We build bagging lines for feed, fertiliser and cement plants, where two people still stack the filled bags by hand. We want a floor-mounted column-type bag palletizer to sell with each line; the control cabinet and the fence are bought separately.

1. Bags: up to 70 kg, 320 to 450 mm wide, up to 800 mm long and 100 to 180 mm thick. The rate is 200 bags an hour, averaged over a pallet.
2. It takes them from our roller conveyor, which has 50 mm rollers at 100 mm pitch.
3. It lays them lengthwise or crosswise, within ±10 mm, with bag centres 1,100 to 1,850 mm from the column's turning axis and over at least 300° of the circle.
4. The empty pallet's deck is 350 mm above the floor. Stacks go up to 1,800 mm above the floor.
5. It stands on 950 x 950 mm of floor, is no taller than 3,250 mm and weighs under 1,000 kg. Our truck's forks are 125 x 45 mm; the floor takes M20 anchors.
6. Supply is 380 V three-phase and air at 6 bar. Customers' own tools must fit the wrist, to ISO 9409-1-100-6-M8.
7. On an emergency stop, or if power or air fails, nothing may sink and the bag must stay held.
8. It works in abrasive dust, at 0 to 40 °C.
9. The lift's wearing parts must be changeable on site without taking off what the lift carries.
10. We need 60 a year, at a build cost of no more than EUR 22,000 each.
11. The maker is a steel fabricator with a machine shop. There is no money for casting patterns or moulds, and only one long-bed machine, so few pieces may need it.

**Design reasoning**

## What the bag asks of the machine

The gripper will weigh about 43 kg, so the wrist carries 113 kg. I allow 2 m/s² in the lift, which makes 113 x 11.81 = 1,334 N. The lift must take the bag from just over a 350 mm deck to above an 1,800 mm stack. Everything else follows from carrying that load 1.85 m out.

## Folding arm or sliding boom

| Choice | Options | Verdict |
|---|---|---|
| Reach | Arm that rises and falls at a shoulder | Its motor would hold 113 x 9.81 x 1.85 = 2.05 kN m all day |
| | Sliding boom | 750 mm of travel puts at least that much tail behind the column, sweeping any pallet there |
| | **Arm folding horizontally** | Bearings carry the weight; motors only accelerate it |
| Lift | Ball screw, 32 x 20 | 600 mm/s needs 1,800 rpm; over 1.9 m, with one end fixed, it whirls near 1,400. A thicker or steeper one costs more |
| | **Two toothed belts** | Exact enough to set a bag down, and cheaper |
| Grip | Suction | Dusty, woven bags leak |
| | Side clamps | Powder slumps out of the grip |
| | **Fingers under the bag** | They pass between the rollers |

The inner arm is 1,124 mm and the forearm 950 mm, 2,074 mm together. The elbow folds 130° one way and 140° the other. On the worse side that brings the wrist to 891 mm from the axis.

The forearm hangs under the elbow, then rises 192 mm to the wrist. Straight, it would carry the fingers only 10 mm over a full stack.

## Four axes

Inertias are estimates.

| Axis | Needs | Motor and reducer | Gives |
|---|---|---|---|
| Slew, 80°/s | 770 kg m² to speed in 1 s: 1,080 N m | 2 kW, about 150:1 | 1,150 N m |
| Lift, 600 mm/s | 1.93 kN weight + 0.61 kN acceleration, the rotor's own aside | 2.5 kW, 20:1 | 3.8 kN |
| Elbow, 144°/s | 146 kg m² in 1 s: 370 N m | 1.5 kW, 125:1 | 412 N m |
| Wrist, 315°/s | 9 kg m² in 0.5 s: 100 N m | 0.75 kW, 57:1 | 105 N m |

Cycloidal reducers carry the joints on their own bearings, which saves separate slewing rings. If all 251 kg on the lift sat at full reach, the slew reducer would see 251 x 11.81 x 2.07 = 6.1 kN m of its 8.8. The elbow is tighter: the wrist load gives 1,334 N x 0.95 m = 1,270 N m, and with the forearm about 1,580 of 1,660 N m.

The slew reducer is hollow, so hoses and cables run up the turning axis and only twist. Its motor stands off-centre above it and drives a 112-tooth gear through a 26-tooth pinion. The tooth force is 9.55 N m / 26 mm = 367 N, and about 1,090 N at the motor's peak. That puts about 540 MPa on the flanks, of the 700 or so that steel at 30 HRC bears, so gears hobbed from such bar serve without hardening or grinding.

## Column and lift

The column is a 250 x 250 x 8 tube. With that same 6.1 kN m high on the column, its bending lowers the wrist by about 1.6 mm. A 200 mm tube would double this and could not hold the 222 mm wide counterweight.

Nine 40 mm plates inside the tube weigh 53 kg and take about 0.5 kN off the lift motor. Two size 35 rails carry four blocks, 220 mm apart in height; from lifting alone a block takes at most 251 x 11.81 x 2.0 / 0.22 / 2 = 13.5 kN of its 49.5.

Both belts end in one anchor behind the carriage plate. It has its own two screws, reached through the arm's flange. With the lift pinned to the column, the belts come out and the arm stays on.

The neck before the elbow is a 120 x 100 x 6 box. At its cable hole it bends with 153 kg x 11.81 x 1.18 m = 2.1 kN m, about 34 MPa. Three times that at the hole's edge is still under a third of S355's yield.

## Holding a bag of powder

Eight fingers a side, 26 mm wide at 100 mm pitch, pass the 50 mm gaps with 12 mm to spare each side. The racks bolt on at 360, 408, 456 or 504 mm apart. Each setting has its own finger set, so the shut toes always stand 128 mm apart.

At the widest setting, with all load on the toes' tips, each jaw needs (413 + 377 N) x 0.128 m = 101 N m. A 50 mm cylinder on its crank gives 1,178 N x 0.104 m = 122 N m.

A press plate with a rubber face holds the bag down with 754 N from a 40 mm cylinder. Friction along the fingers is then 0.6 x 754 + 0.3 x (754 + 687) = 885 N, against about 580 N when the slew's brake stops it. A 32 mm cylinder's 483 N would give 641 N, too little for dusty bags. Without current, springs bring both gripper valves to a middle position that vents. Then, as without air, check valves lock the cylinders where they stand.

## Made by a fabricator, 60 a year

Sixty a year doesn't pay for patterns, so the structure is stock tube and cut plate, with seats machined after welding.

| Pieces | Material | Process |
|---|---|---|
| Column tube, rail pads | S355 | Sawn; rail seats milled after welding, on the long-bed machine |
| Base beams, feet, base plate | S235 | Sawn or laser-cut, welded; slew seat milled |
| Slew ring, drum, column flange | S235 | Flame-cut, milled |
| Centre gear, pinion | 42CrMo4 | Turned, hobbed |
| Arm shells and ribs | S235 | Laser-cut; shells folded |
| Forearm tubes, neck | S355 | Sawn box section |
| Elbow and wrist housings, elbow hub | S355 | Turned; seats milled after welding |
| Belt anchor | C45 | Sawn, milled |
| Jaw levers; rack bars | 6061-T6 | Laser-cut; sawn |
| Fingers | Stainless 304 | Laser-cut, bent |
| Covers | DC01, 2 mm | Laser-cut; hood and rear cover folded |
| Cable bushes, counterweight shoes | Acetal | Turned; laser-cut |

Only one rail pad has a shoulder. The carriage sets the second rail parallel, so the two need no matched shoulders.

Motors, reducers, rails, belts, bellows, drag chain, cylinders and valves are bought.

## Cables that turn, climb and fold

Two hoses, 28 and 24 mm, rise through the slew axis and hang from a shelf in the column. A steel tube guards them from the counterweight, 8 mm away. Seven leads go on to the arm through a drag chain, each in its own lane. Bellows keep dust off the rails and belts.

## Building and servicing it

The base comes first, then slew ring, reducer and drum, then the column. Rails and carriage follow; a 16 mm pin parks the carriage while counterweight, belts and ropes go in. Arm, forearm and the bench-built gripper come last, then cables and covers. The belts are tensioned from the front, and a rear hatch reaches the counterweight's rope ends.

## Check against the brief

| Need | Verdict |
|---|---|
| 70 kg | Not shown yet: at 2 m/s² the elbow reducer is at 95% of its tilting moment, on estimated weights. The 40 mm press cylinder and the valves' second coils take 0.5 kg x 11.81 x 0.95 m = 6 N m of the rest, and the widest finger set's extra 1.9 kg takes 21, so gripper and forearm must be weighed. Missed in an emergency stop of the lift: (5.2 - 1.93) kN brakes 304 kg at up to 10.8 m/s², which makes 2,760 N m against 1,660. The elbow needs a reducer whose maker allows that in a stop, perhaps a heavier one; which one has to be worked out, and the stop then tested. With all 251 kg at full reach, the slew reducer would see 251 x (9.81 + 10.8) x 2.07 = 10.7 kN m against its 8.8, so its maker must allow that too. The belts' teeth bear 4.4 kN and would see up to 5.2: a weaker brake or wider belts must be worked out |
| Bag size | Met: racks open to 504 mm, room for 77 to 202 mm thickness, fingers support 726 mm of length |
| 200 an hour | Met by calculation: four 1,000 mm lifts (7.9 s), two 150° turns (5.8 s) and the jaws (0.8 s) give about 250, which leaves 3.5 s a bag for the cap on combined speed below; motor heating to be tested |
| Roller conveyor | Met, 12 mm each side |
| 1,100 to 1,850 mm | Met: 891 to 2,074; at the wide settings from 970 |
| 300°, both lays | Met: slew and wrist turn ±180° |
| ±10 mm | To be tested |
| Deck 350, stack 1,800 mm | Met: the fingers' undersides travel from 302 to 2,002 mm |
| Floor and height | Met: about 850 x 850 with the hose loops, 2,925 high |
| Under 1,000 kg | Estimated 820 kg; to be weighed |
| Forks, anchors | Met: pockets 132 x 52 inside; eight 24 mm holes |
| Supply, tool flange | Supply met. Tool flange met for screws, dowel, 63 mm recess and rim: the flange is 140 mm across, too wide for a tool that centres on the standard's 125 mm rim, so its lowest 8 mm are turned down to 125 |
| Nothing sinks | Lift met: its brake holds 10 N m x 20 / 0.0382 m = 5.2 kN against 1.93. Press plate and jaws met: a valve that springs over would send a raised plate down when the current fails, so both gripper valves have two coils and a sprung middle position that vents. The check valves then lock plate and jaws where they stand; the plate's 16 N ask 16 / 1,144 mm² = 0.014 N/mm² of the 0.6 locked in |
| Bag stays held | To be tested with dusty bags: 885 against 580 N. Missed with slew and elbow at full speed the same way, arm straight: 70 x (1.40² x 1.124 + 3.91² x 0.95) = 1,170 N even before braking. The controller must cap their combined speed; the cap and its cost in time must be worked out. The jaws need 101 of their 122 N m. In the lift's emergency stop they need up to (721 + 377) N x 0.128 m = 141 N m and give a few degrees on the locked air, also to be tested; before release that takes a weaker lift brake or 63 mm cylinders, which give 194 N m |
| Dust, 0 to 40 °C | To be tested |
| Lift service | Met for belts, ropes, idler and bellows; missed for the guide blocks, whose screws lie under the arm's flange, and so for the rails that they hold. Those screws must be within reach with the arm on, which takes a new carriage and arm root; or may the arm come off for blocks and rails alone? The model below has neither these nor an elbow reducer for the emergency stop; the reducer and, unless the arm may come off, carriage and arm root must be in it before release |
| 60 a year, EUR 22,000 | Not costed, so open until every piece is priced; stock sections, belts and gears cut from bar as sold serve it |
| No patterns, one long-bed machine | Met: nothing is cast or moulded to order, and only the column, 2,349 mm long, needs the long bed; the forearm is under 1,200 |

I accept the first, second and fifth of these weak spots; the others stay open:

- Heavier bags would need a larger elbow reducer.
- The slew runs at a quarter of its speed in the last 30° each way. After an overspeed the brake needs about 21°, and a zone that began 22° before the stop would leave only 1°. It begins 32° before, which still leaves 300° at full speed.
- After an elbow overspeed the brake needs about 32° of the 33° before the stop, which leaves only 1°. The elbow's slow zone must begin 10° earlier too, at a cost of about 0.2 s each time the arm folds that far. That takes longer recesses in the elbow hub, with its zero mark moved clear of them; the model below doesn't have them yet and must before release.
- If the elbow overruns with open jaws, at the worst wrist angle, a finger meets the drag chain about 1° past the range. The elbow's range and stops must move in to prevent that at every width; 1,100 mm needs only 117° of fold.
- The wide settings cost about 5° of elbow travel, and changing the setting means refitting fingers by hand.
- The gripper's hose hangs free, and the near rack pushes it aside as it opens. It needs a guide that keeps it clear, which isn't in the model yet.

design.py (build123d, millimetres) builds the pieces and their assembly, and ends with product, the parts list, where each made piece names the folder of its shop programs. Its other words: bodies: what moves as one, the first standing still; joins: how the copies of a body hold; joints: a tree, each at 0 in the pose drawn; stops: copies that meet at the end of a range; loops: pins that close a linkage; couples: gears, screws, belts and cables; followers: pushed along until they touch; cables: drawn only; order: each copy with the way it comes from, and how far; show: about six seconds of the product at work; stands: false if it is held, hung or bolted down; mounted: what a wall, door or bench holds; pushed: stays until it is moved on; slings: cloth or cord fast to two bodies; yearly: how many are made in a year; spec: the ratings, loads, sizes and flows of such a product; drives: what moves each axis; tools: tool points with their payload; tolerances: datums, sizes and fits that matter, by piece. Part 1 of 6:

FILE: design.py
"""Four-axis column bag palletizer: slewing column, belt lift, cranked forearm and clamshell gripper."""
import math

from build123d import *


# ---------------------------------------------------------------- axes
BASE_TURN, ELBOW_TURN, WRIST_TURN = 7, 66, -33
ARM_REACH, FOREARM_REACH = 1124, 950
SLEW_SWING, WRIST_SWING = 180, 180
ELBOW_FOLDS, ELBOW_OVERRUN = (-130, 140), 3  # so far the open gripper turns clear of drag chain and column; the stops lie beyond
LIFT_DOWN, LIFT_UP = 1060, 640

# ---------------------------------------------------------------- shop standards
PITCH = {3: 0.5, 4: 0.7, 5: 0.8, 6: 1, 8: 1.25, 10: 1.5, 12: 1.75, 16: 2, 20: 2.5, 25: 1.5}
CLEAR = {3: 3.4, 4: 4.5, 5: 5.5, 6: 6.6, 8: 9, 10: 11, 12: 13.5, 16: 17.5}
COUNTERBORE = {8: (15, 9), 10: (18, 11), 12: (20, 13.5), 16: (26, 17)}
FIT, TIGHT, LEAD_IN = 0.05, 0.015, 0.8  # play that comes off a spigot; interference of a bearing seat; chamfer at their mouths
SHEET, SHEET_R = 2, 2  # covers
HOLD_D = 9  # for the screws that hold large blanks on the mill
ZONE_GLAND, LEAD_GLAND, SMALL_GLAND, LARGE_GLAND, TRUNK_GLAND, GLAND_PITCH = 12, 16, 25, 32, 40, 1.5  # metric gland threads
POWER_TRUNK, SIGNAL_TRUNK = 28, 24  # over their sleeves; the cables in them pack in 24.1 and 20.2
POWER_PLUG, SIGNAL_PLUG = 23, 17  # M23 and M17 servo plugs
INDEX_D, INDEX_DEEP, HUB_INDEX_D = 3, 8, 6  # a pin in such a hole stands at the zero mark's slit when the joint is at its zero
GREASE_D, PORT_THREAD = 5, 12  # grease ways
TRACK_CUTTER = 20  # for the recesses that the zone switches read

# ---------------------------------------------------------------- base
FOOT_SIZE, FOOT_T, FOOT_X, FOOT_Y = 240, 16, 170, 185
ANCHOR_D, ANCHORS, LEVELLER = 24, [(198, 60), (198, 165)], (122, 221)  # M20 anchors, drilled through the feet; the levellers stand outside the forks' lane
BEAM_W, BEAM_H, BEAM_L, BEAM_WALL, BEAM_X = 120, 140, 500, 6, 230
CAP_T, CAP_GLAND_Z, BASE_CABLE_D, BASE_CABLE_Y, BEAM_Z = 5, 16, 40, 30, FOOT_T + BEAM_H / 2
FORK_W, FORK_H, FORK_L, FORK_WALL = 140, 60, 430, 4  # for forks up to 125 x 45
GUSSET_L, GUSSET_T, GUSSET_Y = 100, 12, 215
BASE_L, BASE_W, BASE_T = 580, 530, 25
BASE_SEAT, BASE_HOLE, BASE_HOLDS = 2, 130, 160
BASE_TOP = FOOT_T + BEAM_H + BASE_T - BASE_SEAT
INLET_T, INLET_SCREWS = 10, [(x, y) for x in (-66, 66) for y in (-22.5, 22.5)]  # size 24B surface housing, 132 x 45
CONNECTOR_L, CONNECTOR_W, INLET_W, INLET_ENTRY, INLET_LEAD = 120, 43, 57, 40, (25, 30)  # size 24B
BASE_EARTH, COLUMN_EARTH, ARM_EARTH, FORE_EARTH = (-40, 40), 862, (170, 85), 220  # earth screws
STOP_R, STOP_H, STOP_BAR_D, STOP_FREE, STOP_POST_W, STOP_POST_T = 235, 41, 25, 48, 56, 25  # slew stop
SLIDER_W, SLIDER_H, SLIDER_L, SLIDER_PLAY, STOP_SPRING_D, STOP_SPRING_L = 54, 90, 40, 0.5, 63, 63
STOP_SPAN = SLIDER_L / 2 + STOP_FREE + STOP_SPRING_L
STOP_LUG_W, STOP_LUG_R, SLEW_INDEX_R, SLEW_INDEX_D = 40, 237, 225, 8  # at the slew's zero a pin drops through lug and base plate
# At 80 degrees a second the slew brings 750 J with bag and rotor, which its brake takes in 21 degrees with the delay. So a switch watches the last 30 of the range, 32 before the stop:
# there only a quarter of the speed is allowed, 47 J, and a buffer takes 290 J
SLEW_ZONE, SLEW_TRACK, SLEW_SWITCH = 28, (5, 26), (12, 70, 2)  # the recess: degrees either way between its run-outs, depth, height; the switch: thread, length, gap
ZONE_POST_X, ZONE_POST_W, ZONE_POST_T, ZONE_POST_H, SLEW_SWITCH_H = 246, 30, 12, 120, 105

# ---------------------------------------------------------------- cycloidal reducers, from the output face inward; way: radius and angle of the grease way
SLEW_RV = dict(out=260, length=112, start=8, body=310, flange=368, low=66, high=96, circle=342, bolts=16, bolt=12, race=(240, 286, 20), bore=112, out_circle=190, out_bolts=9, out_bolt=16, way=(108, 140))
ELBOW_RV = dict(out=118, length=78, start=12, body=136, flange=159, low=39, high=61, circle=148, bolts=16, bolt=6, race=(104, 128, 11), bore=24, out_circle=84, out_bolts=9, out_bolt=10, way=(45, -100))
WRIST_RV = dict(out=105, length=66, start=7, body=124, flange=145, low=24, high=44, circle=135, bolts=12, bolt=6, race=(94, 116, 9), bore=34, out_circle=44, out_bolts=6, out_bolt=10, way=(40, 60))

# ---------------------------------------------------------------- servos: frame, body, encoder cap, pilot, bolt circle, shaft, key, rotor
SLEW_SERVO = dict(frame=130, length=205, cap=(90, 35), pilot=110, circle=145, bolt=8, flange=14, shaft=(22, 55), key=8, rotor=(70, 80))
LIFT_SERVO = dict(frame=100, length=205, cap=(80, 38), pilot=95, circle=115, bolt=6, flange=10, shaft=(24, 45), key=8, rotor=(54, 100))
ELBOW_SERVO = dict(frame=130, length=146, cap=(82, 42), pilot=110, circle=145, bolt=8, flange=14, shaft=(22, 55), key=8, rotor=(70, 45))
WRIST_SERVO = dict(frame=80, length=120, cap=(90, 30), pilot=70, circle=90, bolt=6, flange=10, shaft=(19, 35), key=6, rotor=(42, 45))

# ---------------------------------------------------------------- slew joint
RING_D, RING_H, RING_FLOOR, RING_ROOM, RING_PILOT = 400, 75, 30, 316, 4
RING_CIRCLE, RING_BOLTS, POCKET_W, POCKET_R, POCKET_FLOOR, POCKET_CORNER = 364, 16, 42, 166, 48, 11
SLEW_Z = BASE_TOP + RING_FLOOR - RING_PILOT
DRUM_D, DRUM_H, DRUM_BORE, NUT_RING_T = 410, 99, SLEW_RV["body"], 15
DRUM_HOLDS = (390, [40, 140, 220, 320])
RING_PORT_Z, FLANGE_PORT = 13, (30, 142)  # grease goes in under the reducer and comes out above the gears
DRUM_Z = SLEW_Z + SLEW_RV["low"] + 1
DRUM_RECESS = SLEW_RV["high"] - SLEW_RV["low"] - 1
FLANGE_D, FLANGE_T, SPIGOT_H = 438, 25, 5
FLANGE_Z = DRUM_Z + DRUM_H
FLANGE_CIRCLE, FLANGE_ANGLES = 384, [side * a for side in (1, -1) for a in (*(52.5 + 15 * k for k in range(6)), 165, 175)]
MODULE, GEAR_TEETH, PINION_TEETH, GEAR_W, PINION_W, BACKLASH = 2, 112, 26, 20, 23, 0.1
GEAR_Z, GEAR_CIRCLE, GEAR_PILOT, GEAR_BORE = FLANGE_Z - 30, 118, 90, 72
SLEW_MOTOR_X = MODULE * (GEAR_TEETH + PINION_TEETH) / 2
PINION_ROOM, PINION_ROOM_H, PILOT_DEEP = 62, 36, 7
CABLE_TUBE_D, CABLE_TUBE_BORE, CABLE_TUBE_CIRCLE, CABLE_TUBE_TOP, BUSH_BORE, BUSH_TIGHT = 70, 64, 92, 400, 60, 0.04
CABLE_FLANGE_D, CABLE_FLANGE_T, BUSH_SCREW_TURN, BUSH_THREAD = 110, 8, 45, 8  # a set screw in the cable tube's flange keeps the bush that hangs there
RIM_ARC, RIM_H, RIM_SCREWS = 130, 45, (-58, 0, 58)  # the drip rim under the rails, degrees
GEAR_BEARING, BEARING_6204, BEARING_6205 = (80, 100, 10), (20, 47, 14), (25, 52, 15)  # the first is a 61816

# ---------------------------------------------------------------- column
TUBE, TUBE_WALL, TUBE_X, TUBE_TOP = 250, 8, 41, 2745
TUBE_Z = FLANGE_Z + FLANGE_T
TUBE_L, FACE_X, REAR_X = TUBE_TOP - TUBE_Z, TUBE_X - TUBE / 2, TUBE_X + TUBE / 2
FOOT_WINDOW, LIFT_WINDOW, WINDOW_R = (164, 440), 124, 10
STRIP_X, STRIP_W, STRIP_SCREW_X, STRIP_SCREW_Z = -90, 82, -24, [460 + 555 * k for k in range(5)]
EYE_X, EYE_Z, EYE_BOSS_H = 26, 2063, 20
LIFTING_EYE, HOSE_EYE = (16, 27, 35, 12, 63, 62), (8, 13, 20, 6, 36, 36)  # DIN 580: thread, its length, collar and eye, collar height, ring, height
SWITCH_X, HOME_Z, DOG_Z = -60, 1366, 1685
LIMITS_Z = [DOG_Z - LIFT_DOWN - 22, DOG_Z + LIFT_UP + 22]  # they cut the drive 4 past the range, and the shock absorbers stop the carriage
OUTLET_X, OUTLET_Z, OUTLET_H, PLUG_H, PLUG_ENTRY = 115, 1800, 27, 76, 44  # the arm's cables plug in on the far side here
OUTLET_WINDOW, OUTLET_SCREWS = (108, 35, 4.5), [(x, y) for x in (-65, 65) for y in (-16, 16)]  # size 24B bulkhead housing, 130 x 32
HATCH_Z, HATCH_WINDOW, HATCH_LAP, HATCH_T = 1750, (124, 200), 20, 4  # to the harness and, with the lift parked, the counterweight's rope ends
SHELF_Z, SHELF_W, SHELF_L, SHELF_T, TRUNK_X, TRUNK_Y = 1636, 120, 74, 8, 112, 30  # the trunks hang from this shelf
GUARD_Z, GUARD_L, GUARD_LEAN, BUSH_SCREW_Z = 425, 1080, 5.25, 8  # the tube in which the trunks pass the counterweight
GUARD_WEB_Z, GUARD_WEB_L, GUARD_WEB_T, GUARD_SCREWS = 1230, 400, 12, (-170, 0, 170)
LEAD_X, LEAD_Y, LEAD_Z, LEAD_DROP, LEAD_HOLE = -82, 95, 416, 42, 18  # the switches' leads run down behind the strips
RAIL_Y, RAIL_L, RAIL_PITCH, RAIL_HOLES, RAIL_W, RAIL_H, GUIDE_H = 86, 2120, 80, 27, 34, 29, 55  # size 35 profile rail
PAD_W, PAD_T, PAD_STOCK, PAD_SHOULDER = 44, 11, 15, 8
HEAD_T, HEAD_FRONT, HOOD_W, HOOD_SCREWS_X = 20, -168, 262, (-42, 149)
HOOD_PLAY, HOOD_SCREW_Y = 2, 90  # the hood's screws draw it against the head plate's near and rear edges, and the play lies at the other two
HEAD_REAR, HEAD_TOP = REAR_X + 6, TUBE_TOP + HEAD_T
HOOD_TOP, HOOD_FRONT = 2925, HEAD_FRONT - HOOD_PLAY - SHEET
HOOD_LINE = [(HOOD_FRONT, TUBE_TOP), (HOOD_FRONT, 2822), (-226, 2878), (-226, HOOD_TOP), (106, HOOD_TOP), (HEAD_REAR + SHEET, 2857), (HEAD_REAR + SHEET, TUBE_TOP)]
HOOD_CABLE_Z, HEAD_CABLE_Y, HEAD_CABLE_D, GROMMET_D = 2830, 72, 30, 28
COVER_W, COVER_OUT, COVER_Z, COVER_KNEE, COVER_SLANT, COVER_LEAN, COVER_LIP = 170, 67, 411, 331, 150, 22, 22
COVER_SCREW_Y, COVER_SCREW_Z, COVER_HANGER = 100, (440, 640, 840), (20, 18)

# ---------------------------------------------------------------- lift drive and counterweight
LIFT_Z, IDLER_Z, IDLER_TRAVEL, IDLER_ROOT = 2662, 455, 16, 32
GEARBOX_L, GEARBOX_W, GEARBOX_PILOT, GEARBOX_CIRCLE, LIFT_RATIO = 170, 116, 80, 120, 20
PULLEY_TEETH, BELT_PITCH, PULLEY_D, PULLEY_W, BELT_W, BELT_T, BELT_GAP = 24, 10, 74.6, 62, 25, 2, 8  # AT10
PULLEY_X = FACE_X - 2
BELTS_X = PULLEY_X - PULLEY_W / 2
ANCHOR_TEETH, ANCHOR_T, TOOTH_TIP, TOOTH_H, TOOTH_FLANK = 35, 25, 5, 2.5, 30  # gaps from end to end; 17 teeth hold each end of a belt
ANCHOR_L, CLAMP_T, CLAMP_SCREWS = ANCHOR_TEETH * BELT_PITCH, 8, (-155, -95, -35, 35, 95, 155)
CLAMP_Y = PULLEY_D / 2 + BELT_T
TENSIONER_W, TENSIONER_H, TENSIONER_T, TENSION_X, TENSION_Y = 160, 58, 15, -100, 51  # each belt is tensioned to 1100 N
TENSION_BAR_Y, TENSION_BAR_W, TENSION_BAR_T, LOCK_Y, LOCK_Z = 61, 35, 25, 67, 18
IDLER_LOCKS = [(y, z) for y in (-LOCK_Y, LOCK_Y) for z in (-LOCK_Z, LOCK_Z)]
IDLER_SLOTS = [((0, 0), IDLER_ROOT + 8), *((p, CLEAR[10]) for p in IDLER_LOCKS)]
SPACER_L, SLEEVE_L, PULLEY_CAP_T, IDLER_RIM, IDLER_WASHER = 7, 16, 7, 1.5, (10.5, 32, 4)
# At 600 mm/s with full load an overrun brings 160 J, with rotor, weight and 20 ms of drive; two shock absorbers take 270 J
POST_X, POST_Y, POST_D, POST_L = -136, 96, 30, 25
BUFFER, BUFFER_L, BUFFER_IN, BUFFER_STROKE = 25, 127, 12, 25  # M25 x 1.5; met 7 past the range, and all else clears their stroke
ROPE_X, ROPE_Y, ROPE_D, SHEAVE_D, SHEAVE_W, SHEAVE_Z, LUG_T = -137, 70, 6, 134, 20, 2848, 15  # the hood, 4 above the rims, keeps the ropes in
WEIGHT_X, SHEAVE_X = ROPE_X + SHEAVE_D, ROPE_X + SHEAVE_D / 2
LUG_Y = ROPE_Y - BEARING_6204[2] / 2 - SPACER_L
WEIGHT_L, WEIGHT_W, WEIGHT_T, WEIGHT_PLATES, WEIGHT_Z, SHOE_T, GUIDE_Y, GUIDE_D = 134, 222, 40, 9, 1130, 10, 99, 12
WEIGHT_SLOT, WEIGHT_SLOT_X, WEIGHT_NOTCH = 86, 8, (14, 170)  # room for the trunk guard, 8 all round, and for the tension block
WEIGHT_TOP = WEIGHT_Z + WEIGHT_PLATES * WEIGHT_T
GUIDE_IN = 13  # screwed into the flange
GUIDE_L = HEAD_TOP - TUBE_Z + GUIDE_IN + 16

# ---------------------------------------------------------------- carriage, bellows and drag chain
CARRIAGE_Z, CARRIAGE_W, CARRIAGE_H, CARRIAGE_T, END_T = 1768, 260, 356, 20, 12
CARRIAGE_X = FACE_X - PAD_T - GUIDE_H
RAIL_Z = CARRIAGE_Z + (LIFT_UP - LIFT_DOWN) / 2
BLOCK_Z, BLOCK_HOLES, END_SCREWS_Y = 110, 50, (-112, -65, 65, 112)
SIDE_W, SIDE_T, SIDE_SCREWS_Z, DOG_X, DOG_T = 72, 4, (-110, 0, 110), -106, 4
SIDE_HOLE_X, SIDE_HOLE_D = -114, 12
BELLOWS_FRONT, BELLOWS_REAR, BELLOWS_W, PLEAT, PLEATS, CLOTH = -174, -92, 266, 20, 56, 0.6  # 2240 of cloth for a span of 1880 at most
STAY_X, STAY_Y, STAY_D, STAY_IN = -99, 124, 5, 10  # the pleats slide on two taut rods
STAY_L = HEAD_TOP - TUBE_Z + STAY_IN + 8
LINK_PITCH, LINK_H, LINKS = 60, 56, 21
LINK_SIDE, CROSSBAR_W, SEPARATOR_T = 10, 16, 2
LANES = (11, 9, 13, 6, 5, 8, 11)  # one for each lead, from the near side; at least a tenth of its diameter is clear on each side of a cable, and a fifth beside the air tube
LINK_INSIDE = sum(LANES) + SEPARATOR_T * (len(LANES) - 1)
LINK_W = LINK_INSIDE + 2 * LINK_SIDE
LANE_MIDDLES = [LINK_INSIDE / 2 - sum(LANES[:k]) - SEPARATOR_T * k - width / 2 for k, width in enumerate(LANES)]
CHAIN_X, CHAIN_NEAR, CHAIN_Z, CHAIN_LEAN, CHAIN_DROP = -286, 151, 1720, 4.5, 11
CHAIN_Y = CHAIN_NEAR + LINK_W / 2
CHAIN_BEND = [45, 45, 45, 45 - CHAIN_LEAN]
TONGUE_X, TONGUE_SCREWS, CHAIN_LUG_T = 62, 60, 8

# ---------------------------------------------------------------- inner arm and elbow
ARM_FLANGE_W, ARM_FLANGE_H, ARM_FLANGE_T, ARM_DOWEL_Y = 248, 374, 12, 105
ARM_FLANGE_STOCK = 15  # its back is faced after welding, so that it lies flat on the carriage plate
BOLT_ROW = 163
ANCHOR_BOLTS, ANCHOR_ACCESS = [(-24, z) for z in (-BOLT_ROW, BOLT_ROW)], 17  # the belt anchor's own screws, sunk in the carriage plate behind holes in the arm's flange
ARM_BOLTS = [(y, z) for y in (-80, -50, 50, 80) for z in (-BOLT_ROW, BOLT_ROW)] + [(y, z) for y in (-106, 106) for z in (-66, 66)]
# For work on belts, ropes, lift drive or arm, the lift is parked so far down and pinned to the column's front wall; the pin's tip then lies under the counterweight too
PARK_LIFT, PARK_PIN, PARK_HOLE, PARK_STOW = -250, (16, 150), 16.5, (150, 175)  # at other times the pin hangs in the base plate
ROOT_X = CARRIAGE_X - CARRIAGE_T - ARM_FLANGE_T
ARM_L, ARM_W, ARM_T, ARM_R, ROOT_H, TIP_H, TIP_RISE = 684, 170, 5, 6, 286, 144, 18
RIB_T, MID_RIB, NECK_RIB, TIP_RIB = 8, 310, 530, 676  # from the root
NECK_W, NECK_H, NECK_WALL, NECK_GLAND, NECK_LEAD = 120, 100, 6, 232, 178  # glands from the elbow's axis
NECK_Z, NECK_L = CARRIAGE_Z + TIP_RISE, ARM_REACH + ROOT_X - NECK_RIB + 12
ARM_INLET, ARM_UNDER_GLANDS, ARM_CLIP = (104, 85), (217, 245), 420
HOUSING_D, HOUSING_Z, HOUSING_H, HOUSING_FLOOR, HOUSING_PILOT = 166, 1732, 126, 26, 4
ELBOW_Z = HOUSING_Z + HOUSING_PILOT
HUB_D, HUB_Z, HUB_H, LID_T, GASKET_T, LID_CIRCLE, LID_TURN = 186, 1616, 110, 3, 1.5, 174, 15
LID_Z = HUB_Z - 0.8 * GASKET_T - LID_T  # the gasket is squeezed by a fifth
NIPPLE_TURN, NIPPLE_Z, HOUSING_PORT_Z = 0, 1636, 15  # grease goes in under the reducer and comes out above it
# At 144 degrees a second the elbow brings 460 J with bag and rotor, which its brake takes in 32 degrees with the delay. So a switch watches the last 30 of the range, 33 before the stop:
# there only a quarter of the speed is allowed, 29 J, and a buffer takes 41 J with 780 N m on the reducer
ELBOW_ZONE, ELBOW_TRACK, ELBOW_SWITCH = (27, 10), (3, 13), (8, 50, 2)  # the recesses: degrees before and past the range's end, depth, height; the switch: thread, length, gap
ELBOW_SWITCH_Z, NECK_ZONE_GLAND = 1720, 130
ELBOW_STOP_TURN, ELBOW_STOP_HALF = 180 + sum(ELBOW_FOLDS) / 2, 180 - (ELBOW_FOLDS[1] - ELBOW_FOLDS[0]) / 2 - ELBOW_OVERRUN
ELBOW_STOP_IN, ELBOW_STOP_OUT, ELBOW_STOP_T, STOP_PLATE = 99, 138, 25, (128, 70, 20)
ELBOW_LUG, BUMPER, BUMPER_R, BUMPER_Z, BUMPER_FOOT = (50, 25, 60), (40, 20, 35), 120, 1721, 3
MARK_ARC, HUB_MARK_ARC, MARK_SCREWS, ELBOW_MARK, WRIST_MARK = 28, 24, 8, -90, -177  # zero marks, degrees
MARK_H, MARK_T, MARK_SLIT = 16, 1, (1.5, 6)

# ---------------------------------------------------------------- forearm and wrist
FORE_W, FORE_H, FORE_WALL, FORE_Z, FORE_KNEE, FORE_SLOPE, FORE_RAMP = 140, 80, 5, 1668, 335, 30, 384
FORE_TOP_Z = FORE_Z + FORE_RAMP * math.sin(math.radians(FORE_SLOPE))
FORE_TOP_L = FOREARM_REACH - FORE_KNEE - FORE_RAMP * math.cos(math.radians(FORE_SLOPE))
FORE_GLAND, WRIST_LEAD, WRIST_OUTLET = (-235, -20), (172, 43), 150
WRIST_BOSS_Z, WRIST_BOSS_H, WRIST_Z, WRIST_MOTOR_Z, MOTOR_WELL = 1818, 114, 1806, 1890, 112
TOOL_D, TOOL_Z, TOOL_RECESS, TOOL_CIRCLE, TOOL_PILOT, TOOL_REGISTER = 140, 1780, 3, 100, 63, 6  # ISO 9409-1-100-6-M8
TOOL_RIM, TOOL_RIM_H = 125, 8  # for tools that centre on the rim; the grease nipple stands above it
TOOL_PORT_Z, WRIST_PORT_TURN, WRIST_PORT_Z = 16, -90, 1870  # grease goes in under the reducer and comes out above it
MAST_D, MAST_TURN, MAST_Z, MAST_OUT, MAST_H, MAST_R, MAST_IN, MAST_THREAD = 16, 150, 1886, 122, 245, 26, 16, 28
MAST_LEAN, MAST_TIP = 32, 115
CONDUIT_D, TIE_TURN, TIES_Z, TIP_TIE = 21, -85, (50, 115, 220), 50

# ---------------------------------------------------------------- gripper
TOP_L, TOP_W, TOP_T, PILLAR_D, PILLAR_X, PILLAR_Y = 268, 200, 12, 30, 82, 80
PILLAR_SPIGOT, PILLAR_FLATS = (17.8, 6), (27, 16)  # the spigot is concentric, so a pillar may stand at any turn
PILLAR_HOLES, PILLAR_WIDER = (19, 18), 1.5  # near and far; the far pair locates the frame, and stands wider so that it goes on one way
SHAFT_D, SHAFT_Y, SHAFT_Z, KEY_W, KEY_DEEP, KEY_TOP = 20, 120, 1628, 6, 3.5, 12.8  # DIN 6885 keys
EAR_OUT, EAR_TOP, PINCH_X, SLIT = 30, 20, 19, 4  # levers and cranks are clamped on the shaft, and their keys clock them
PILLOW_X, PILLOW_H, PILLOW_BOLTS, PILLOW_FOOT, PILLOW_SET, PILLOW_WASHER = 173, 33.3, 95, 14, 13.5, 4  # UCP204
FRAME_L, FRAME_W, FRAME_WAIST, FRAME_T, TONGUE_END, TONGUE_HALF = 386, 524, 204, 12, -245, 82
WIDTH_STEP = 24  # each jaw, with its cylinder and sensor, is set along rows of holes and given the fingers to suit: 360 as drawn, 408, 456 or 504 between the racks
WIDTH_SETTINGS = [WIDTH_STEP * k for k in range(4)]
FRAME_Z = SHAFT_Z + PILLOW_H
FRAME_TOP = FRAME_Z + FRAME_T
PILLAR_L = TOOL_Z - TOP_T - FRAME_TOP
LEVER_X, LEVER_T, LEVER_HUB, LEVER_OUT, LEVER_TIP = 205, 20, 24, 104, 94
BAR_L, BAR_H, BAR_T, BAR_OUT, BARS_Z = 770, 25, 12, 80, (-93, -192)
FINGERS, FINGER_PITCH, FINGER_W, FINGER_T, FINGER_R, FINGER_DROP, FINGER_TOE = 8, 100, 26, 8, 15, 266, 101
FINGERS_X = [FINGER_PITCH * (k - (FINGERS - 1) / 2) for k in range(FINGERS)]
CRANK_X, CRANK_L, CRANK_T, CRANK_HUB, CRANK_STEP, PIN_D, ROD_STROKE = -145, 115, 12, 25, 26, 12, 100
JAW_SWING = 2 * math.degrees(math.asin(ROD_STROKE / 2 / CRANK_L))  # the cylinder runs from cap to cap
CRANK_HUB_X = CRANK_X + (CRANK_HUB - CRANK_T) / 2
CRANK_OUT, CRANK_UP = (CRANK_L * f(math.radians(JAW_SWING / 2)) for f in (math.sin, math.cos))
FLAG_X, FLAG_T, JAW_SENSOR_Y, JAW_SENSOR_Z = 218, 12, 180, 1700  # the flag leaves the sensor when the jaw is 9 degrees open
SHAFT_GROUND, SHAFT_ENDS, LEVER_KEY, CRANK_KEY = 19.96, (-224, 233), 25, 32
KEYS = {-LEVER_X: LEVER_KEY, CRANK_HUB_X: CRANK_KEY, LEVER_X: LEVER_KEY}
TRUNNION_Y, TRUNNION_GAP, STAND_EDGES, STAND_T, STAND_SCREWS = 156, 33, (-37, 13), 12, (-WIDTH_STEP, 0)
TRUNNION_Z, TRUNNION_BUSH = SHAFT_Z + CRANK_UP, 14
ROD_REACH = TRUNNION_Y + SHAFT_Y + CRANK_OUT
PRESS_Z, PRESS_L, PRESS_W, PRESS_T, PRESS_PAD_T, PRESS_STROKE = 1449, 280, 110, 6, 2, 125
GUIDED_Z, GUIDED_L, GUIDED_W, GUIDED_H, GUIDED_RODS = 1596, 92, 52, 162, 62
GUIDED_BORE = 40  # with its 754 N, pad and fingers hold the bag with 885 N; the slew's brake asks 580
GUIDED_SCREWS = [(x, z) for x in (-20, 20) for z in (1700, 1730)]
BAG_SENSOR_X = 127
TUBE_CLIP_X, TUBE_CLIP_Y, TUBE_CLIP_REACH = 75, 45, 11
VALVE_X, VALVE_Y, VALVE_Z, VALVE_PLATE_T, VALVE_SCREWS = -300, 14, 1692, 5, [(-17, 12), (17, 12)]  # so low that the upper coils pass under the forearm
VALVE_FEET = [(-232, 46), (-206, 46)]
BOX_X, BOX_Y, BOX_SCREWS = -215, -50, 40

UP, DOWN, FRONT, REAR, NEAR, FAR = (0, 0, 1), (0, 0, -1), (-1, 0, 0), (1, 0, 0), (0, -1, 0), (0, 1, 0)
ON, UNDER = (Align.CENTER, Align.CENTER, Align.MIN), (Align.CENTER, Align.CENTER, Align.MAX)
CUT = Mode.SUBTRACT


# ================================================================ places and features
def at(x, y, z, way=UP):
    """A place whose z points the given way; on an upright face its y points up."""
    return Plane((x, y, z), (1, 0, 0) if way[2] else (-way[1], way[0], 0), way).location


def ring(d, count, z, way=UP, start=0):
    """Places on a bolt circle; count may be a list of angles."""
    angles = count if isinstance(count, list) else [start + 360 * k / count for k in range(count)]
    return [Rot(0, 0, a) * at(d / 2, 0, z, way) for a in angles]


def both(size):
    return (-size, size)


def within(frame, places):
    return [frame * p for p in places]


def block(x, y, z, mode=Mode.ADD):
    """A box between two values on each axis."""
    with Locations(tuple(sum(v) / 2 for v in (x, y, z))):
        Box(*(abs(v[1] - v[0]) for v in (x, y, z)), mode=mode)


def boss(places, d, height, mode=Mode.ADD):
    with Locations(*places):
        Cylinder(d / 2, height, align=ON, mode=mode)


def drill(places, d, depth):
    with Locations(*places):
        Cylinder(d / 2, depth, align=UNDER, mode=CUT)


def tap(places, d, depth, pitches=4):
    """A blind thread, drilled so many pitches deeper."""
    drill(places, d, depth)
    drill(places, round(d - PITCH[d], 1), depth + pitches * PITCH[d])


def counterbore(places, d, depth):
    drill(places, CLEAR[d], depth)
    drill(places, *COUNTERBORE[d])


def countersink(places, d, depth):
    drill(places, CLEAR[d], depth)
    with Locations(*places):
        Cone(d / 2, 1.12 * d, 0.62 * d, align=UNDER, mode=CUT)


def hexagon(place, flats, height, mode=Mode.ADD):
    with BuildSketch(Plane(place)) as outline:
        RegularPolygon(flats / 2, 6, major_radius=False)
    extrude(outline.sketch, height, mode=mode)


def broken(points, size=LEAD_IN):
    """An anticlockwise half section (radius, height) with its square outside corners chamfered."""
    out = []
    for a, b, c in zip(points[-1:] + points, points, points[1:] + points[:1]):
        u, v = Vector(b) - Vector(a), Vector(c) - Vector(b)
        if b[0] > 0 and u.normalized().cross(v.normalized()).Z > 0.99 and min(u.length, v.length) > 2.2 * size:
            out += [tuple(Vector(b) - u.normalized() * size)[:2], tuple(Vector(b) + v.normalized() * size)[:2]]
        else:
            out.append(b)
    return out


def turn(profile, mode=Mode.ADD):
    with BuildSketch(Plane.XZ) as section:
        Polygon(*profile, align=None)
    revolve(section.sketch, Axis.Z, mode=mode)


def collar(bore, d, low, high):
    return [(bore / 2, low), (d / 2, low), (d / 2, high), (bore / 2, high)]


def box_tube(place, w, h, wall, length):
    with BuildSketch(Plane(place)) as section:
        RectangleRounded(w, h, 2 * wall)
        RectangleRounded(w - 2 * wall, h - 2 * wall, wall, mode=CUT)
    extrude(section.sketch, length)


def panel(place, corners, t, radius=0):
    """A flat of sheet that stands on the place's plane."""
    with BuildSketch(Plane(place)) as outline:
        Polygon(*corners, align=None)
        if radius:
            fillet(outline.vertices(), radius)
    extrude(outline.sketch, t, dir=Plane(place).z_dir)


def oblong(x0, x1, y0, y1):
    return [(x0, y0), (x1, y0), (x1, y1), (x0, y1)]


def fold(place, a, b, angle, t, r):
    """A bend on the left of a flat's edge a to b, up if the angle is positive. Gives the next flat's place: x along the edge, y outward."""
    edge = place * Pos(*a) * Rot(0, 0, math.degrees(math.atan2(b[1] - a[1], b[0] - a[0])))
    centre = t + r if angle > 0 else -r
    with BuildSketch(Plane(edge * Rot(90, 0, 0))) as section:
        Rectangle(math.dist(a, b), t, align=(Align.MIN, Align.MIN))
    revolve(section.sketch, Axis((0, 0, centre), (math.copysign(1, angle), 0, 0)).located(edge), abs(angle))
    return edge * Pos(0, 0, centre) * Rot(angle, 0, 0) * Pos(0, 0, -centre)


def teeth(count, width):
    """Cuts the gaps of a 20 degree involute gear, a tooth on +x."""
    pitch = MODULE * count / 2
    base, root, tip = pitch * math.cos(math.radians(20)), pitch - 1.25 * MODULE, pitch + MODULE + 0.2
    involute = lambda r: math.tan(math.acos(base / max(r, base))) - math.acos(base / max(r, base))
    half = lambda r: (math.pi * MODULE / 2 + BACKLASH) / (2 * pitch) + involute(r) - involute(pitch)
    start = max(root, base)
    flanks = [[(r * math.cos(half(r)), side * r * math.sin(half(r))) for r in (root, start, pitch, tip)] for side in (1, -1)]
    with BuildSketch() as gap:
        with BuildLine():
            for flank in flanks:
                ThreePointArc(*flank[1:])
                if start > root:
                    Line(*flank[:2])
            Line(flanks[0][0], flanks[1][0])
            Line(flanks[0][3], flanks[1][3])
        make_face()
    cutter = extrude(gap.sketch, width, dir=UP, mode=Mode.PRIVATE)
    with PolarLocations(0, count, 180 / count):
        add(cutter, mode=CUT)


def clamp_hub(t, screw):
    """A slit hub on the jaw shaft: the keyway toward +x, the ear with its pinch screw toward -x."""
    boss([Pos()], SHAFT_D, t, CUT)
    block((0, KEY_TOP), both(KEY_W / 2), (0, t), CUT)
    block((-EAR_OUT, 0), both(SLIT / 2), (0, t), CUT)
    drill([at(-PINCH_X, -LEVER_HUB, t / 2, NEAR)], CLEAR[screw], LEVER_HUB)
    drill([at(-PINCH_X, EAR_TOP, t / 2, FAR)], screw, EAR_TOP)


def zone_track(d, deep, low, high, first, last):
    """A recess in a rim from one angle to another, with the cutter's run-out at each end."""
    with BuildSketch(Plane.XY.offset(low)) as recess:
        with BuildLine(mode=Mode.PRIVATE) as path:
            CenterArc((0, 0), (d + TRACK_CUTTER) / 2 - deep, first, last - first)
        SlotArc(path.edge(), TRACK_CUTTER)
    extrude(recess.sketch, high - low, dir=UP, mode=CUT)


def rolled_strip(d, t, low, high, arc):
    """A strip that lies round a diameter, its middle on +x."""
    with BuildSketch(Plane.XZ.rotated((0, 0, -arc / 2))) as section:
        Polygon(*collar(d, d + 2 * t, low, high), align=None)
    revolve(section.sketch, Axis.Z, arc)


def grease_way(rv, rim, z, seat, thread):
    """From a port in the rim to the way in the reducer's carrier: mouth, drill, depth and thread of both holes."""
    r, angle = rv["way"]
    side = Rot(0, 0, angle if seat > z else -angle)
    return [(side * at(rim / 2, 0, z, REAR), round(thread - PITCH[thread], 1), rim / 2 - r + 3, thread), (side * at(r, 0, seat, UP if seat > z else DOWN), GREASE_D, abs(seat - z), None)]


def drill_ways(ways):
    for mouth, d, depth, thread in ways:
        drill([mouth], d, depth)
        if thread:
            drill([mouth], thread, PORT_THREAD)
            with Locations(mouth * at(0, 0, -depth, DOWN)):
                Cone(d / 2, 0, 0.3 * d, align=ON, mode=CUT)


# ================================================================ base
def make_foot():
    with BuildPart() as foot:
        s = FOOT_SIZE
        panel(Pos(), [(0, 0), (s - 40, 0), (s, 40), (s, s - 55), (s - 55, s), (0, s)], FOOT_T, 8)
        drill([at(x, y, FOOT_T) for x, y in ANCHORS], ANCHOR_D, FOOT_T)
        drill([at(*LEVELLER, FOOT_T)], 16, FOOT_T)
    return foot.part


def make_base_beam():
    with BuildPart() as beam:
        box_tube(at(0, BEAM_L / 2, 0, NEAR), BEAM_W, BEAM_H, BEAM_WALL, BEAM_L)
        drill([at(-BEAM_W / 2, y, 0, FRONT) for y in both(BASE_CABLE_Y)], BASE_CABLE_D, BEAM_WALL)  # cable ways and vent
    return beam.part


def make_beam_cap():
    with BuildPart() as cap:
        panel(Pos(), oblong(*both(BEAM_W / 2), *both(BEAM_H / 2)), CAP_T, 2 * BEAM_WALL)
    return cap.part


def make_inlet_cap():
    with BuildPart() as cap:
        add(make_beam_cap())
        drill([at(0, CAP_GLAND_Z, CAP_T)], TRUNK_GLAND, CAP_T)
    return cap.part


def make_base_web():
    with BuildPart() as web:
        panel(Pos(), oblong(*both(BEAM_X - BEAM_W / 2), *both(BEAM_H / 2)), RIB_T, 10)
    return web.part


def make_fork_pocket():
    with BuildPart() as pocket:
        box_tube(at(-FORK_L / 2, 0, 0, REAR), FORK_W, FORK_H, FORK_WALL, FORK_L)
    return pocket.part


def make_gusset():
    with BuildPart() as gusset:
        panel(Pos(), [(0, 0), (GUSSET_L, 0), (GUSSET_L, 10), (10, BEAM_H - 2), (0, BEAM_H - 2)], GUSSET_T)
    return gusset.part


def make_inlet_plate():
    with BuildPart() as plate:
        panel(Pos(), oblong(-78, 78, -35, 52), INLET_T, 4)
        drill([at(*p, INLET_T) for p in (*INLET_SCREWS, BASE_EARTH)], 5, INLET_T)
    return plate.part


def make_base_plate():
    with BuildPart() as plate:
        panel(Pos(), oblong(*both(BASE_L / 2), *both(BASE_W / 2)), BASE_T, 10)
        drill([at(0, 0, BASE_T)], BASE_HOLE, BASE_T)
        drill([at(0, 0, BASE_T)], RING_D + 4 * FIT, BASE_SEAT)
        drill(ring(RING_CIRCLE, RING_BOLTS, BASE_T), 12, BASE_T)
        drill(ring(BASE_HOLDS, 4, BASE_T, start=45), HOLD_D, BASE_T)
        drill([at(0, -SLEW_INDEX_R, BASE_T)], SLEW_INDEX_D, BASE_T)
        drill([at(*PARK_STOW, BASE_T)], PARK_HOLE, BASE_T)
    return plate.part


def make_stop_post():
    half = STOP_POST_W / 2
    with BuildPart() as post:
        panel(Pos(), [(-half, -STOP_H), (half, -STOP_H), (half, half / 2), (half / 2, half), (-half / 2, half), (-half, half / 2)], STOP_POST_T)
        drill([at(0, 0, STOP_POST_T)], STOP_BAR_D, STOP_POST_T)
        drill([at(0, half, STOP_POST_T / 2, FAR)], 8, half)
    return post.part


STOP_BAR_PROFILE = broken(collar(0, STOP_BAR_D - FIT, *both(STOP_SPAN + STOP_POST_T)))


def make_stop_bar():
    return turned(STOP_BAR_PROFILE)


def make_stop_slider():  # the nut ring's lug pushes it along the bar, so that it meets a buffer at 182 degrees either way
    with BuildPart() as slider:
        block(both(SLIDER_W / 2), (SLIDER_PLAY - STOP_H, SLIDER_PLAY - STOP_H + SLIDER_H), both(SLIDER_L / 2))
        drill([at(0, 0, SLIDER_L / 2)], STOP_BAR_D + SLIDER_PLAY, SLIDER_L)
    return slider.part


def make_zone_post():
    with BuildPart() as post:
        block(both(ZONE_POST_W / 2), (0, ZONE_POST_H), (0, ZONE_POST_T))
        drill([at(0, SLEW_SWITCH_H, ZONE_POST_T)], SLEW_SWITCH[0], ZONE_POST_T)
    return post.part


# ================================================================ slew joint
RING_WAYS = grease_way(SLEW_RV, RING_D, RING_PORT_Z, RING_FLOOR - RING_PILOT, 10)


def make_slew_ring():
    rv, seat = SLEW_RV, RING_FLOOR - RING_PILOT
    with BuildPart() as part:
        boss([Pos()], RING_D, RING_H)
        drill([at(0, 0, RING_H)], RING_ROOM, RING_H - RING_FLOOR)
        turn([(0, seat), (rv["out"] / 2, seat), (rv["out"] / 2, RING_FLOOR - LEAD_IN), (rv["out"] / 2 + LEAD_IN, RING_FLOOR), (0, RING_FLOOR)], CUT)
        drill([at(0, 0, seat)], CABLE_TUBE_D, seat)
        with BuildSketch(Plane.XY.offset(POCKET_FLOOR)):
            with PolarLocations(POCKET_R + 30, RING_BOLTS):
                RectangleRounded(60, POCKET_W, POCKET_CORNER)
        extrude(amount=RING_H, mode=CUT)
        drill(ring(RING_CIRCLE, RING_BOLTS, POCKET_FLOOR), CLEAR[12], POCKET_FLOOR)
        drill(ring(rv["out_circle"], rv["out_bolts"], seat), rv["out_bolt"], seat)
        tap(ring(CABLE_TUBE_CIRCLE, 4, 0, DOWN), 6, 12)
        drill_ways(RING_WAYS)
    return part.part


def make_nut_ring():
    rv = SLEW_RV
    with BuildPart() as part:
        turn(collar(rv["body"] + 2, DRUM_D, 0, NUT_RING_T))
        panel(Pos(), oblong(*both(STOP_LUG_W / 2), -STOP_LUG_R, 10 - DRUM_D / 2), NUT_RING_T, 4)
        drill([at(0, -SLEW_INDEX_R, NUT_RING_T)], SLEW_INDEX_D, NUT_RING_T)
        drill(ring(rv["circle"], rv["bolts"], NUT_RING_T, start=180 / rv["bolts"]), rv["bolt"], NUT_RING_T)
    return part.part


def make_slew_drum():
    """One bore centres both the reducer's case and the column's spigot."""
    rv, recess, bore = SLEW_RV, SLEW_RV["flange"] / 2 + 1, DRUM_BORE / 2
    with BuildPart() as drum:
        turn([(recess, 0), (DRUM_D / 2, 0), (DRUM_D / 2, DRUM_H), (bore + LEAD_IN, DRUM_H), (bore, DRUM_H - LEAD_IN),
              (bore, DRUM_RECESS + LEAD_IN), (bore + LEAD_IN, DRUM_RECESS), (recess, DRUM_RECESS)])
        drill([at(SLEW_MOTOR_X, 0, DRUM_H)], PINION_ROOM, PINION_ROOM_H)
        counterbore(ring(rv["circle"], rv["bolts"], DRUM_H, start=180 / rv["bolts"]), rv["bolt"], DRUM_H - DRUM_RECESS)
        tap(ring(FLANGE_CIRCLE, FLANGE_ANGLES, DRUM_H), 12, 24)
        drill(ring(*DRUM_HOLDS, DRUM_H), HOLD_D, DRUM_H)
        zone_track(DRUM_D, SLEW_TRACK[0], 0, SLEW_TRACK[1], 180 - SLEW_ZONE, 180 + SLEW_ZONE)
    return drum.part


CABLE_TUBE_PROFILE = broken([(CABLE_TUBE_BORE / 2, -CABLE_FLANGE_T), (CABLE_FLANGE_D / 2, -CABLE_FLANGE_T), (CABLE_FLANGE_D / 2, 0), ((CABLE_TUBE_D - FIT) / 2, 0),
                             ((CABLE_TUBE_D - FIT) / 2, CABLE_TUBE_TOP - BASE_TOP), (CABLE_TUBE_BORE / 2, CABLE_TUBE_TOP - BASE_TOP)])
CABLE_BUSH_PROFILE = broken([(BUSH_BORE / 2, -15), (CABLE_TUBE_BORE / 2 + BUSH_TIGHT, -15), (CABLE_TUBE_BORE / 2 + BUSH_TIGHT, 0), (CABLE_TUBE_D / 2, 0), (CABLE_TUBE_D / 2, 8),
                             *((BUSH_BORE / 2 + out, z) for out, z in ((3.5, 8), (1.5, 6.5), (0.5, 4), (0, 1)))], 0.5)


def make_cable_bush():  # a bell mouth at each end of cable tube and trunk guard
    return turned(CABLE_BUSH_PROFILE)


def hanging_bush_screw(r):
    return Rot(0, 0, BUSH_SCREW_TURN) * at(r, 0, -CABLE_FLANGE_T / 2, REAR)


def make_cable_tube():  # stands still and keeps the cables off the input sleeve
    with BuildPart() as tube:
        turn(CABLE_TUBE_PROFILE)
        drill(ring(CABLE_TUBE_CIRCLE, 4, -CABLE_FLANGE_T, DOWN), CLEAR[6], CABLE_FLANGE_T)
        drill([hanging_bush_screw(CABLE_FLANGE_D / 2)], 4, CABLE_FLANGE_D / 2)
        drill([hanging_bush_screw(CABLE_FLANGE_D / 2)], CLEAR[4], (CABLE_FLANGE_D - CABLE_TUBE_BORE) / 2 - BUSH_THREAD)
    return tube.part


GEAR_SEAT, GEAR_JOURNAL = FLANGE_Z - SPIGOT_H - GEAR_Z, GEAR_BEARING[0] + TIGHT
GEAR_PROFILE = broken([(GEAR_PILOT / 2, 0), (MODULE * (GEAR_TEETH + 2) / 2, 0), (MODULE * (GEAR_TEETH + 2) / 2, GEAR_W), (43, GEAR_W), (43, GEAR_SEAT), (GEAR_JOURNAL / 2, GEAR_SEAT),
                       (GEAR_JOURNAL / 2, GEAR_SEAT + GEAR_BEARING[2]), (GEAR_BORE / 2, GEAR_SEAT + GEAR_BEARING[2]), (GEAR_BORE / 2, 5), (GEAR_PILOT / 2, 5)], 0.5)


def make_centre_gear():
    with BuildPart() as gear:
        turn(GEAR_PROFILE)
        countersink(ring(GEAR_CIRCLE, 6, GEAR_W), 8, GEAR_W)
        teeth(GEAR_TEETH, GEAR_W)
    return gear.part


PINION_L, PINION_HUB, PINION_KEY_TOP, PINION_SCREW_Z = 45, 42, 14.3, 35
PINION_PROFILE = broken([(SLEW_SERVO["shaft"][0] / 2, 0), (MODULE * (PINION_TEETH + 2) / 2, 0), (MODULE * (PINION_TEETH + 2) / 2, PINION_W), (PINION_HUB / 2, PINION_W),
                         (PINION_HUB / 2, PINION_L), (SLEW_SERVO["shaft"][0] / 2, PINION_L)], 0.5)


def make_slew_pinion():
    with BuildPart() as pinion:
        turn(PINION_PROFILE)
        teeth(PINION_TEETH, PINION_W)
        block((0, PINION_KEY_TOP), both(SLEW_SERVO["key"] / 2), (0, PINION_L), CUT)
        drill([at(0, PINION_HUB / 2, PINION_SCREW_Z, FAR)], 6, PINION_HUB / 2)
    return pinion.part


# ================================================================ column
def rim_screws(middle, out=0):
    return [Rot(0, 0, middle + a) * at(FLANGE_D / 2 + out, 0, FLANGE_T / 2, REAR) for a in RIM_SCREWS]

def make_column_flange():
    """The bore goes right through: the spigot alone centres the column, and bearing and seal follow from above."""
    m, spigot, seat, motor = SLEW_SERVO, (DRUM_BORE - FIT) / 2, GEAR_BEARING[1] / 2, Pos(SLEW_MOTOR_X, 0, 0)
    with BuildPart() as flange:
        turn([(seat + LEAD_IN, -SPIGOT_H), (spigot - LEAD_IN, -SPIGOT_H), (spigot, LEAD_IN - SPIGOT_H), (spigot, 0), (FLANGE_D / 2, 0), (FLANGE_D / 2, FLANGE_T), (seat + LEAD_IN, FLANGE_T),
              (seat, FLANGE_T - LEAD_IN), (seat, LEAD_IN - SPIGOT_H)])
        drill([motor * at(0, 0, FLANGE_T)], m["pilot"], PILOT_DEEP)
        drill([motor * at(0, 0, FLANGE_T)], PINION_ROOM, FLANGE_T + SPIGOT_H)
        tap(within(motor, ring(m["circle"], 4, FLANGE_T, start=45)), m["bolt"], 14)
        drill(ring(FLANGE_CIRCLE, FLANGE_ANGLES, FLANGE_T), CLEAR[12], FLANGE_T)
        tap([at(POST_X, y, FLANGE_T) for y in both(POST_Y)], BUFFER, BUFFER_IN + 2, 2)
        tap([at(WEIGHT_X, y, FLANGE_T) for y in both(GUIDE_Y)], GUIDE_D, 16)
        tap([at(TENSION_X, y, FLANGE_T) for y in both(TENSION_Y)], 8, 21)
        tap([at(STAY_X, y, FLANGE_T) for y in both(STAY_Y)], STAY_D, STAY_IN + 2)
        drill([at(*FLANGE_PORT, FLANGE_T)], 10, FLANGE_T + SPIGOT_H)
        tap(rim_screws(180), 5, 10)
    return flange.part


def make_drip_rim():  # keeps the rails' grease on the flange
    with BuildPart() as rim:
        rolled_strip(FLANGE_D, SHEET, 0, RIM_H, RIM_ARC)
        drill(rim_screws(0, 2 * SHEET), 6, 3 * SHEET)  # it comes off for bellows and idler
    return rim.part


HATCH_HOLES = oblong(*(edge for size in HATCH_WINDOW for edge in both((size + HATCH_LAP) / 2)))


def make_harness_hatch():  # a plain cover, which carries nothing
    with BuildPart() as hatch:
        panel(Pos(), oblong(*(edge for size in HATCH_WINDOW for edge in both(size / 2 + HATCH_LAP))), HATCH_T, 10)
        drill([at(*p, HATCH_T) for p in HATCH_HOLES], 6, HATCH_T)
    return hatch.part


def make_harness_shelf():  # welded to the column's rear wall, just under the hatch's sill
    with BuildPart() as shelf:
        panel(Pos(), oblong(REAR_X - TUBE_WALL - SHELF_L, REAR_X - TUBE_WALL, *both(SHELF_W / 2)), SHELF_T)
        fillet(shelf.edges().filter_by(Axis.Z).group_by(Axis.X)[0], 15)
        drill([at(TRUNK_X, y, SHELF_T) for y in both(TRUNK_Y)], TRUNK_GLAND, SHELF_T)
    return shelf.part


def bush_screws(r):
    return [at(r, 0, z, REAR) for z in (BUSH_SCREW_Z, GUARD_L - BUSH_SCREW_Z)]


def make_trunk_guard():  # drawn precision tube 70 x 3, from the slew axis up to under the shelf; a set screw secures each bush
    with BuildPart() as guard:
        turn(collar(CABLE_TUBE_BORE, CABLE_TUBE_D, 0, GUARD_L))
        drill(bush_screws(CABLE_TUBE_D / 2), 4, CABLE_TUBE_D / 2)
    return guard.part


def make_guard_web():  # holds the guard from the rear wall, through the open side of the counterweight
    lean, wall = math.radians(GUARD_LEAN), REAR_X - TUBE_WALL
    low, high = (((GUARD_WEB_Z + z - GUARD_Z) * math.tan(lean) + CABLE_TUBE_D / 2 / math.cos(lean), z) for z in both(GUARD_WEB_L / 2))
    with BuildPart() as web:
        panel(Pos(), [low, (wall, low[1]), (wall, high[1]), high], GUARD_WEB_T)
        tap([at(wall, z, GUARD_WEB_T / 2, REAR) for z in GUARD_SCREWS], 6, 14)
    return web.part


def make_column_tube():
    with BuildPart() as tube:
        box_tube(at(TUBE_X, 0, 0), TUBE, TUBE, TUBE_WALL, TUBE_L)
        with BuildSketch(Plane(at(REAR_X, 0, 0, REAR))):
            RectangleRounded(FOOT_WINDOW[0], 2 * FOOT_WINDOW[1], 3 * WINDOW_R)
            with Locations((0, LIFT_Z - TUBE_Z)):
                RectangleRounded(LIFT_WINDOW, LIFT_WINDOW, WINDOW_R)
            with Locations((0, HATCH_Z - TUBE_Z)):
                RectangleRounded(*HATCH_WINDOW, WINDOW_R)
        extrude(amount=-TUBE_WALL, mode=CUT)
        with BuildSketch(Plane(at(FACE_X, 0, IDLER_Z - TUBE_Z, FRONT))):
            for centre, width in IDLER_SLOTS:
                with Locations(centre):
                    SlotCenterToCenter(IDLER_TRAVEL, width, rotation=90)
        extrude(amount=-TUBE_WALL, mode=CUT)
        drive = at(FACE_X, 0, LIFT_Z - TUBE_Z, FRONT)
        drill([drive], GEARBOX_PILOT, TUBE_WALL)
        countersink(within(drive, ring(GEARBOX_CIRCLE, 4, 0, start=45)), 8, TUBE_WALL)
        drill([at(STRIP_SCREW_X, way[1] * TUBE / 2, z - TUBE_Z, way) for way in (NEAR, FAR) for z in STRIP_SCREW_Z], 5, TUBE_WALL)
        drill([at(REAR_X, y, z - TUBE_Z, REAR) for y in both(COVER_SCREW_Y) for z in COVER_SCREW_Z], 5, TUBE_WALL)
        drill([at(SWITCH_X, way[1] * TUBE / 2, z + step - TUBE_Z, way) for way, z in zip((NEAR, FAR, FAR), [HOME_Z, *LIMITS_Z]) for step in both(10)], 4, TUBE_WALL)
        with BuildSketch(Plane(at(OUTLET_X, TUBE / 2, OUTLET_Z - TUBE_Z, FAR))):
            RectangleRounded(*OUTLET_WINDOW, rotation=90)
        extrude(amount=-TUBE_WALL, mode=CUT)
        drill([at(OUTLET_X + x, TUBE / 2, OUTLET_Z + z - TUBE_Z, FAR) for z, x in OUTLET_SCREWS], 4, TUBE_WALL)
        drill([at(REAR_X, y, HATCH_Z + z - TUBE_Z, REAR) for y, z in HATCH_HOLES], 5, TUBE_WALL)
        drill([at(FACE_X, y, LEAD_Z - TUBE_Z, FRONT) for y in both(LEAD_Y)], LEAD_HOLE, TUBE_WALL)
        drill([at(EYE_X, way[1] * TUBE / 2, EYE_Z - TUBE_Z, way) for way in (NEAR, FAR)], CLEAR[LIFTING_EYE[0]], TUBE_WALL)
        drill([at(REAR_X, 0, COLUMN_EARTH - TUBE_Z, REAR)], 5, TUBE_WALL)
        drill([at(REAR_X, 0, GUARD_WEB_Z + z - TUBE_Z, REAR) for z in GUARD_SCREWS], CLEAR[6], TUBE_WALL)
        drill([at(FACE_X, 0, CARRIAGE_Z + PARK_LIFT - BOLT_ROW - TUBE_Z, FRONT)], PARK_HOLE, TUBE_WALL)
    return tube.part


RAIL_SCREWS = [RAIL_PITCH * (k - (RAIL_HOLES - 1) / 2) for k in range(RAIL_HOLES)]
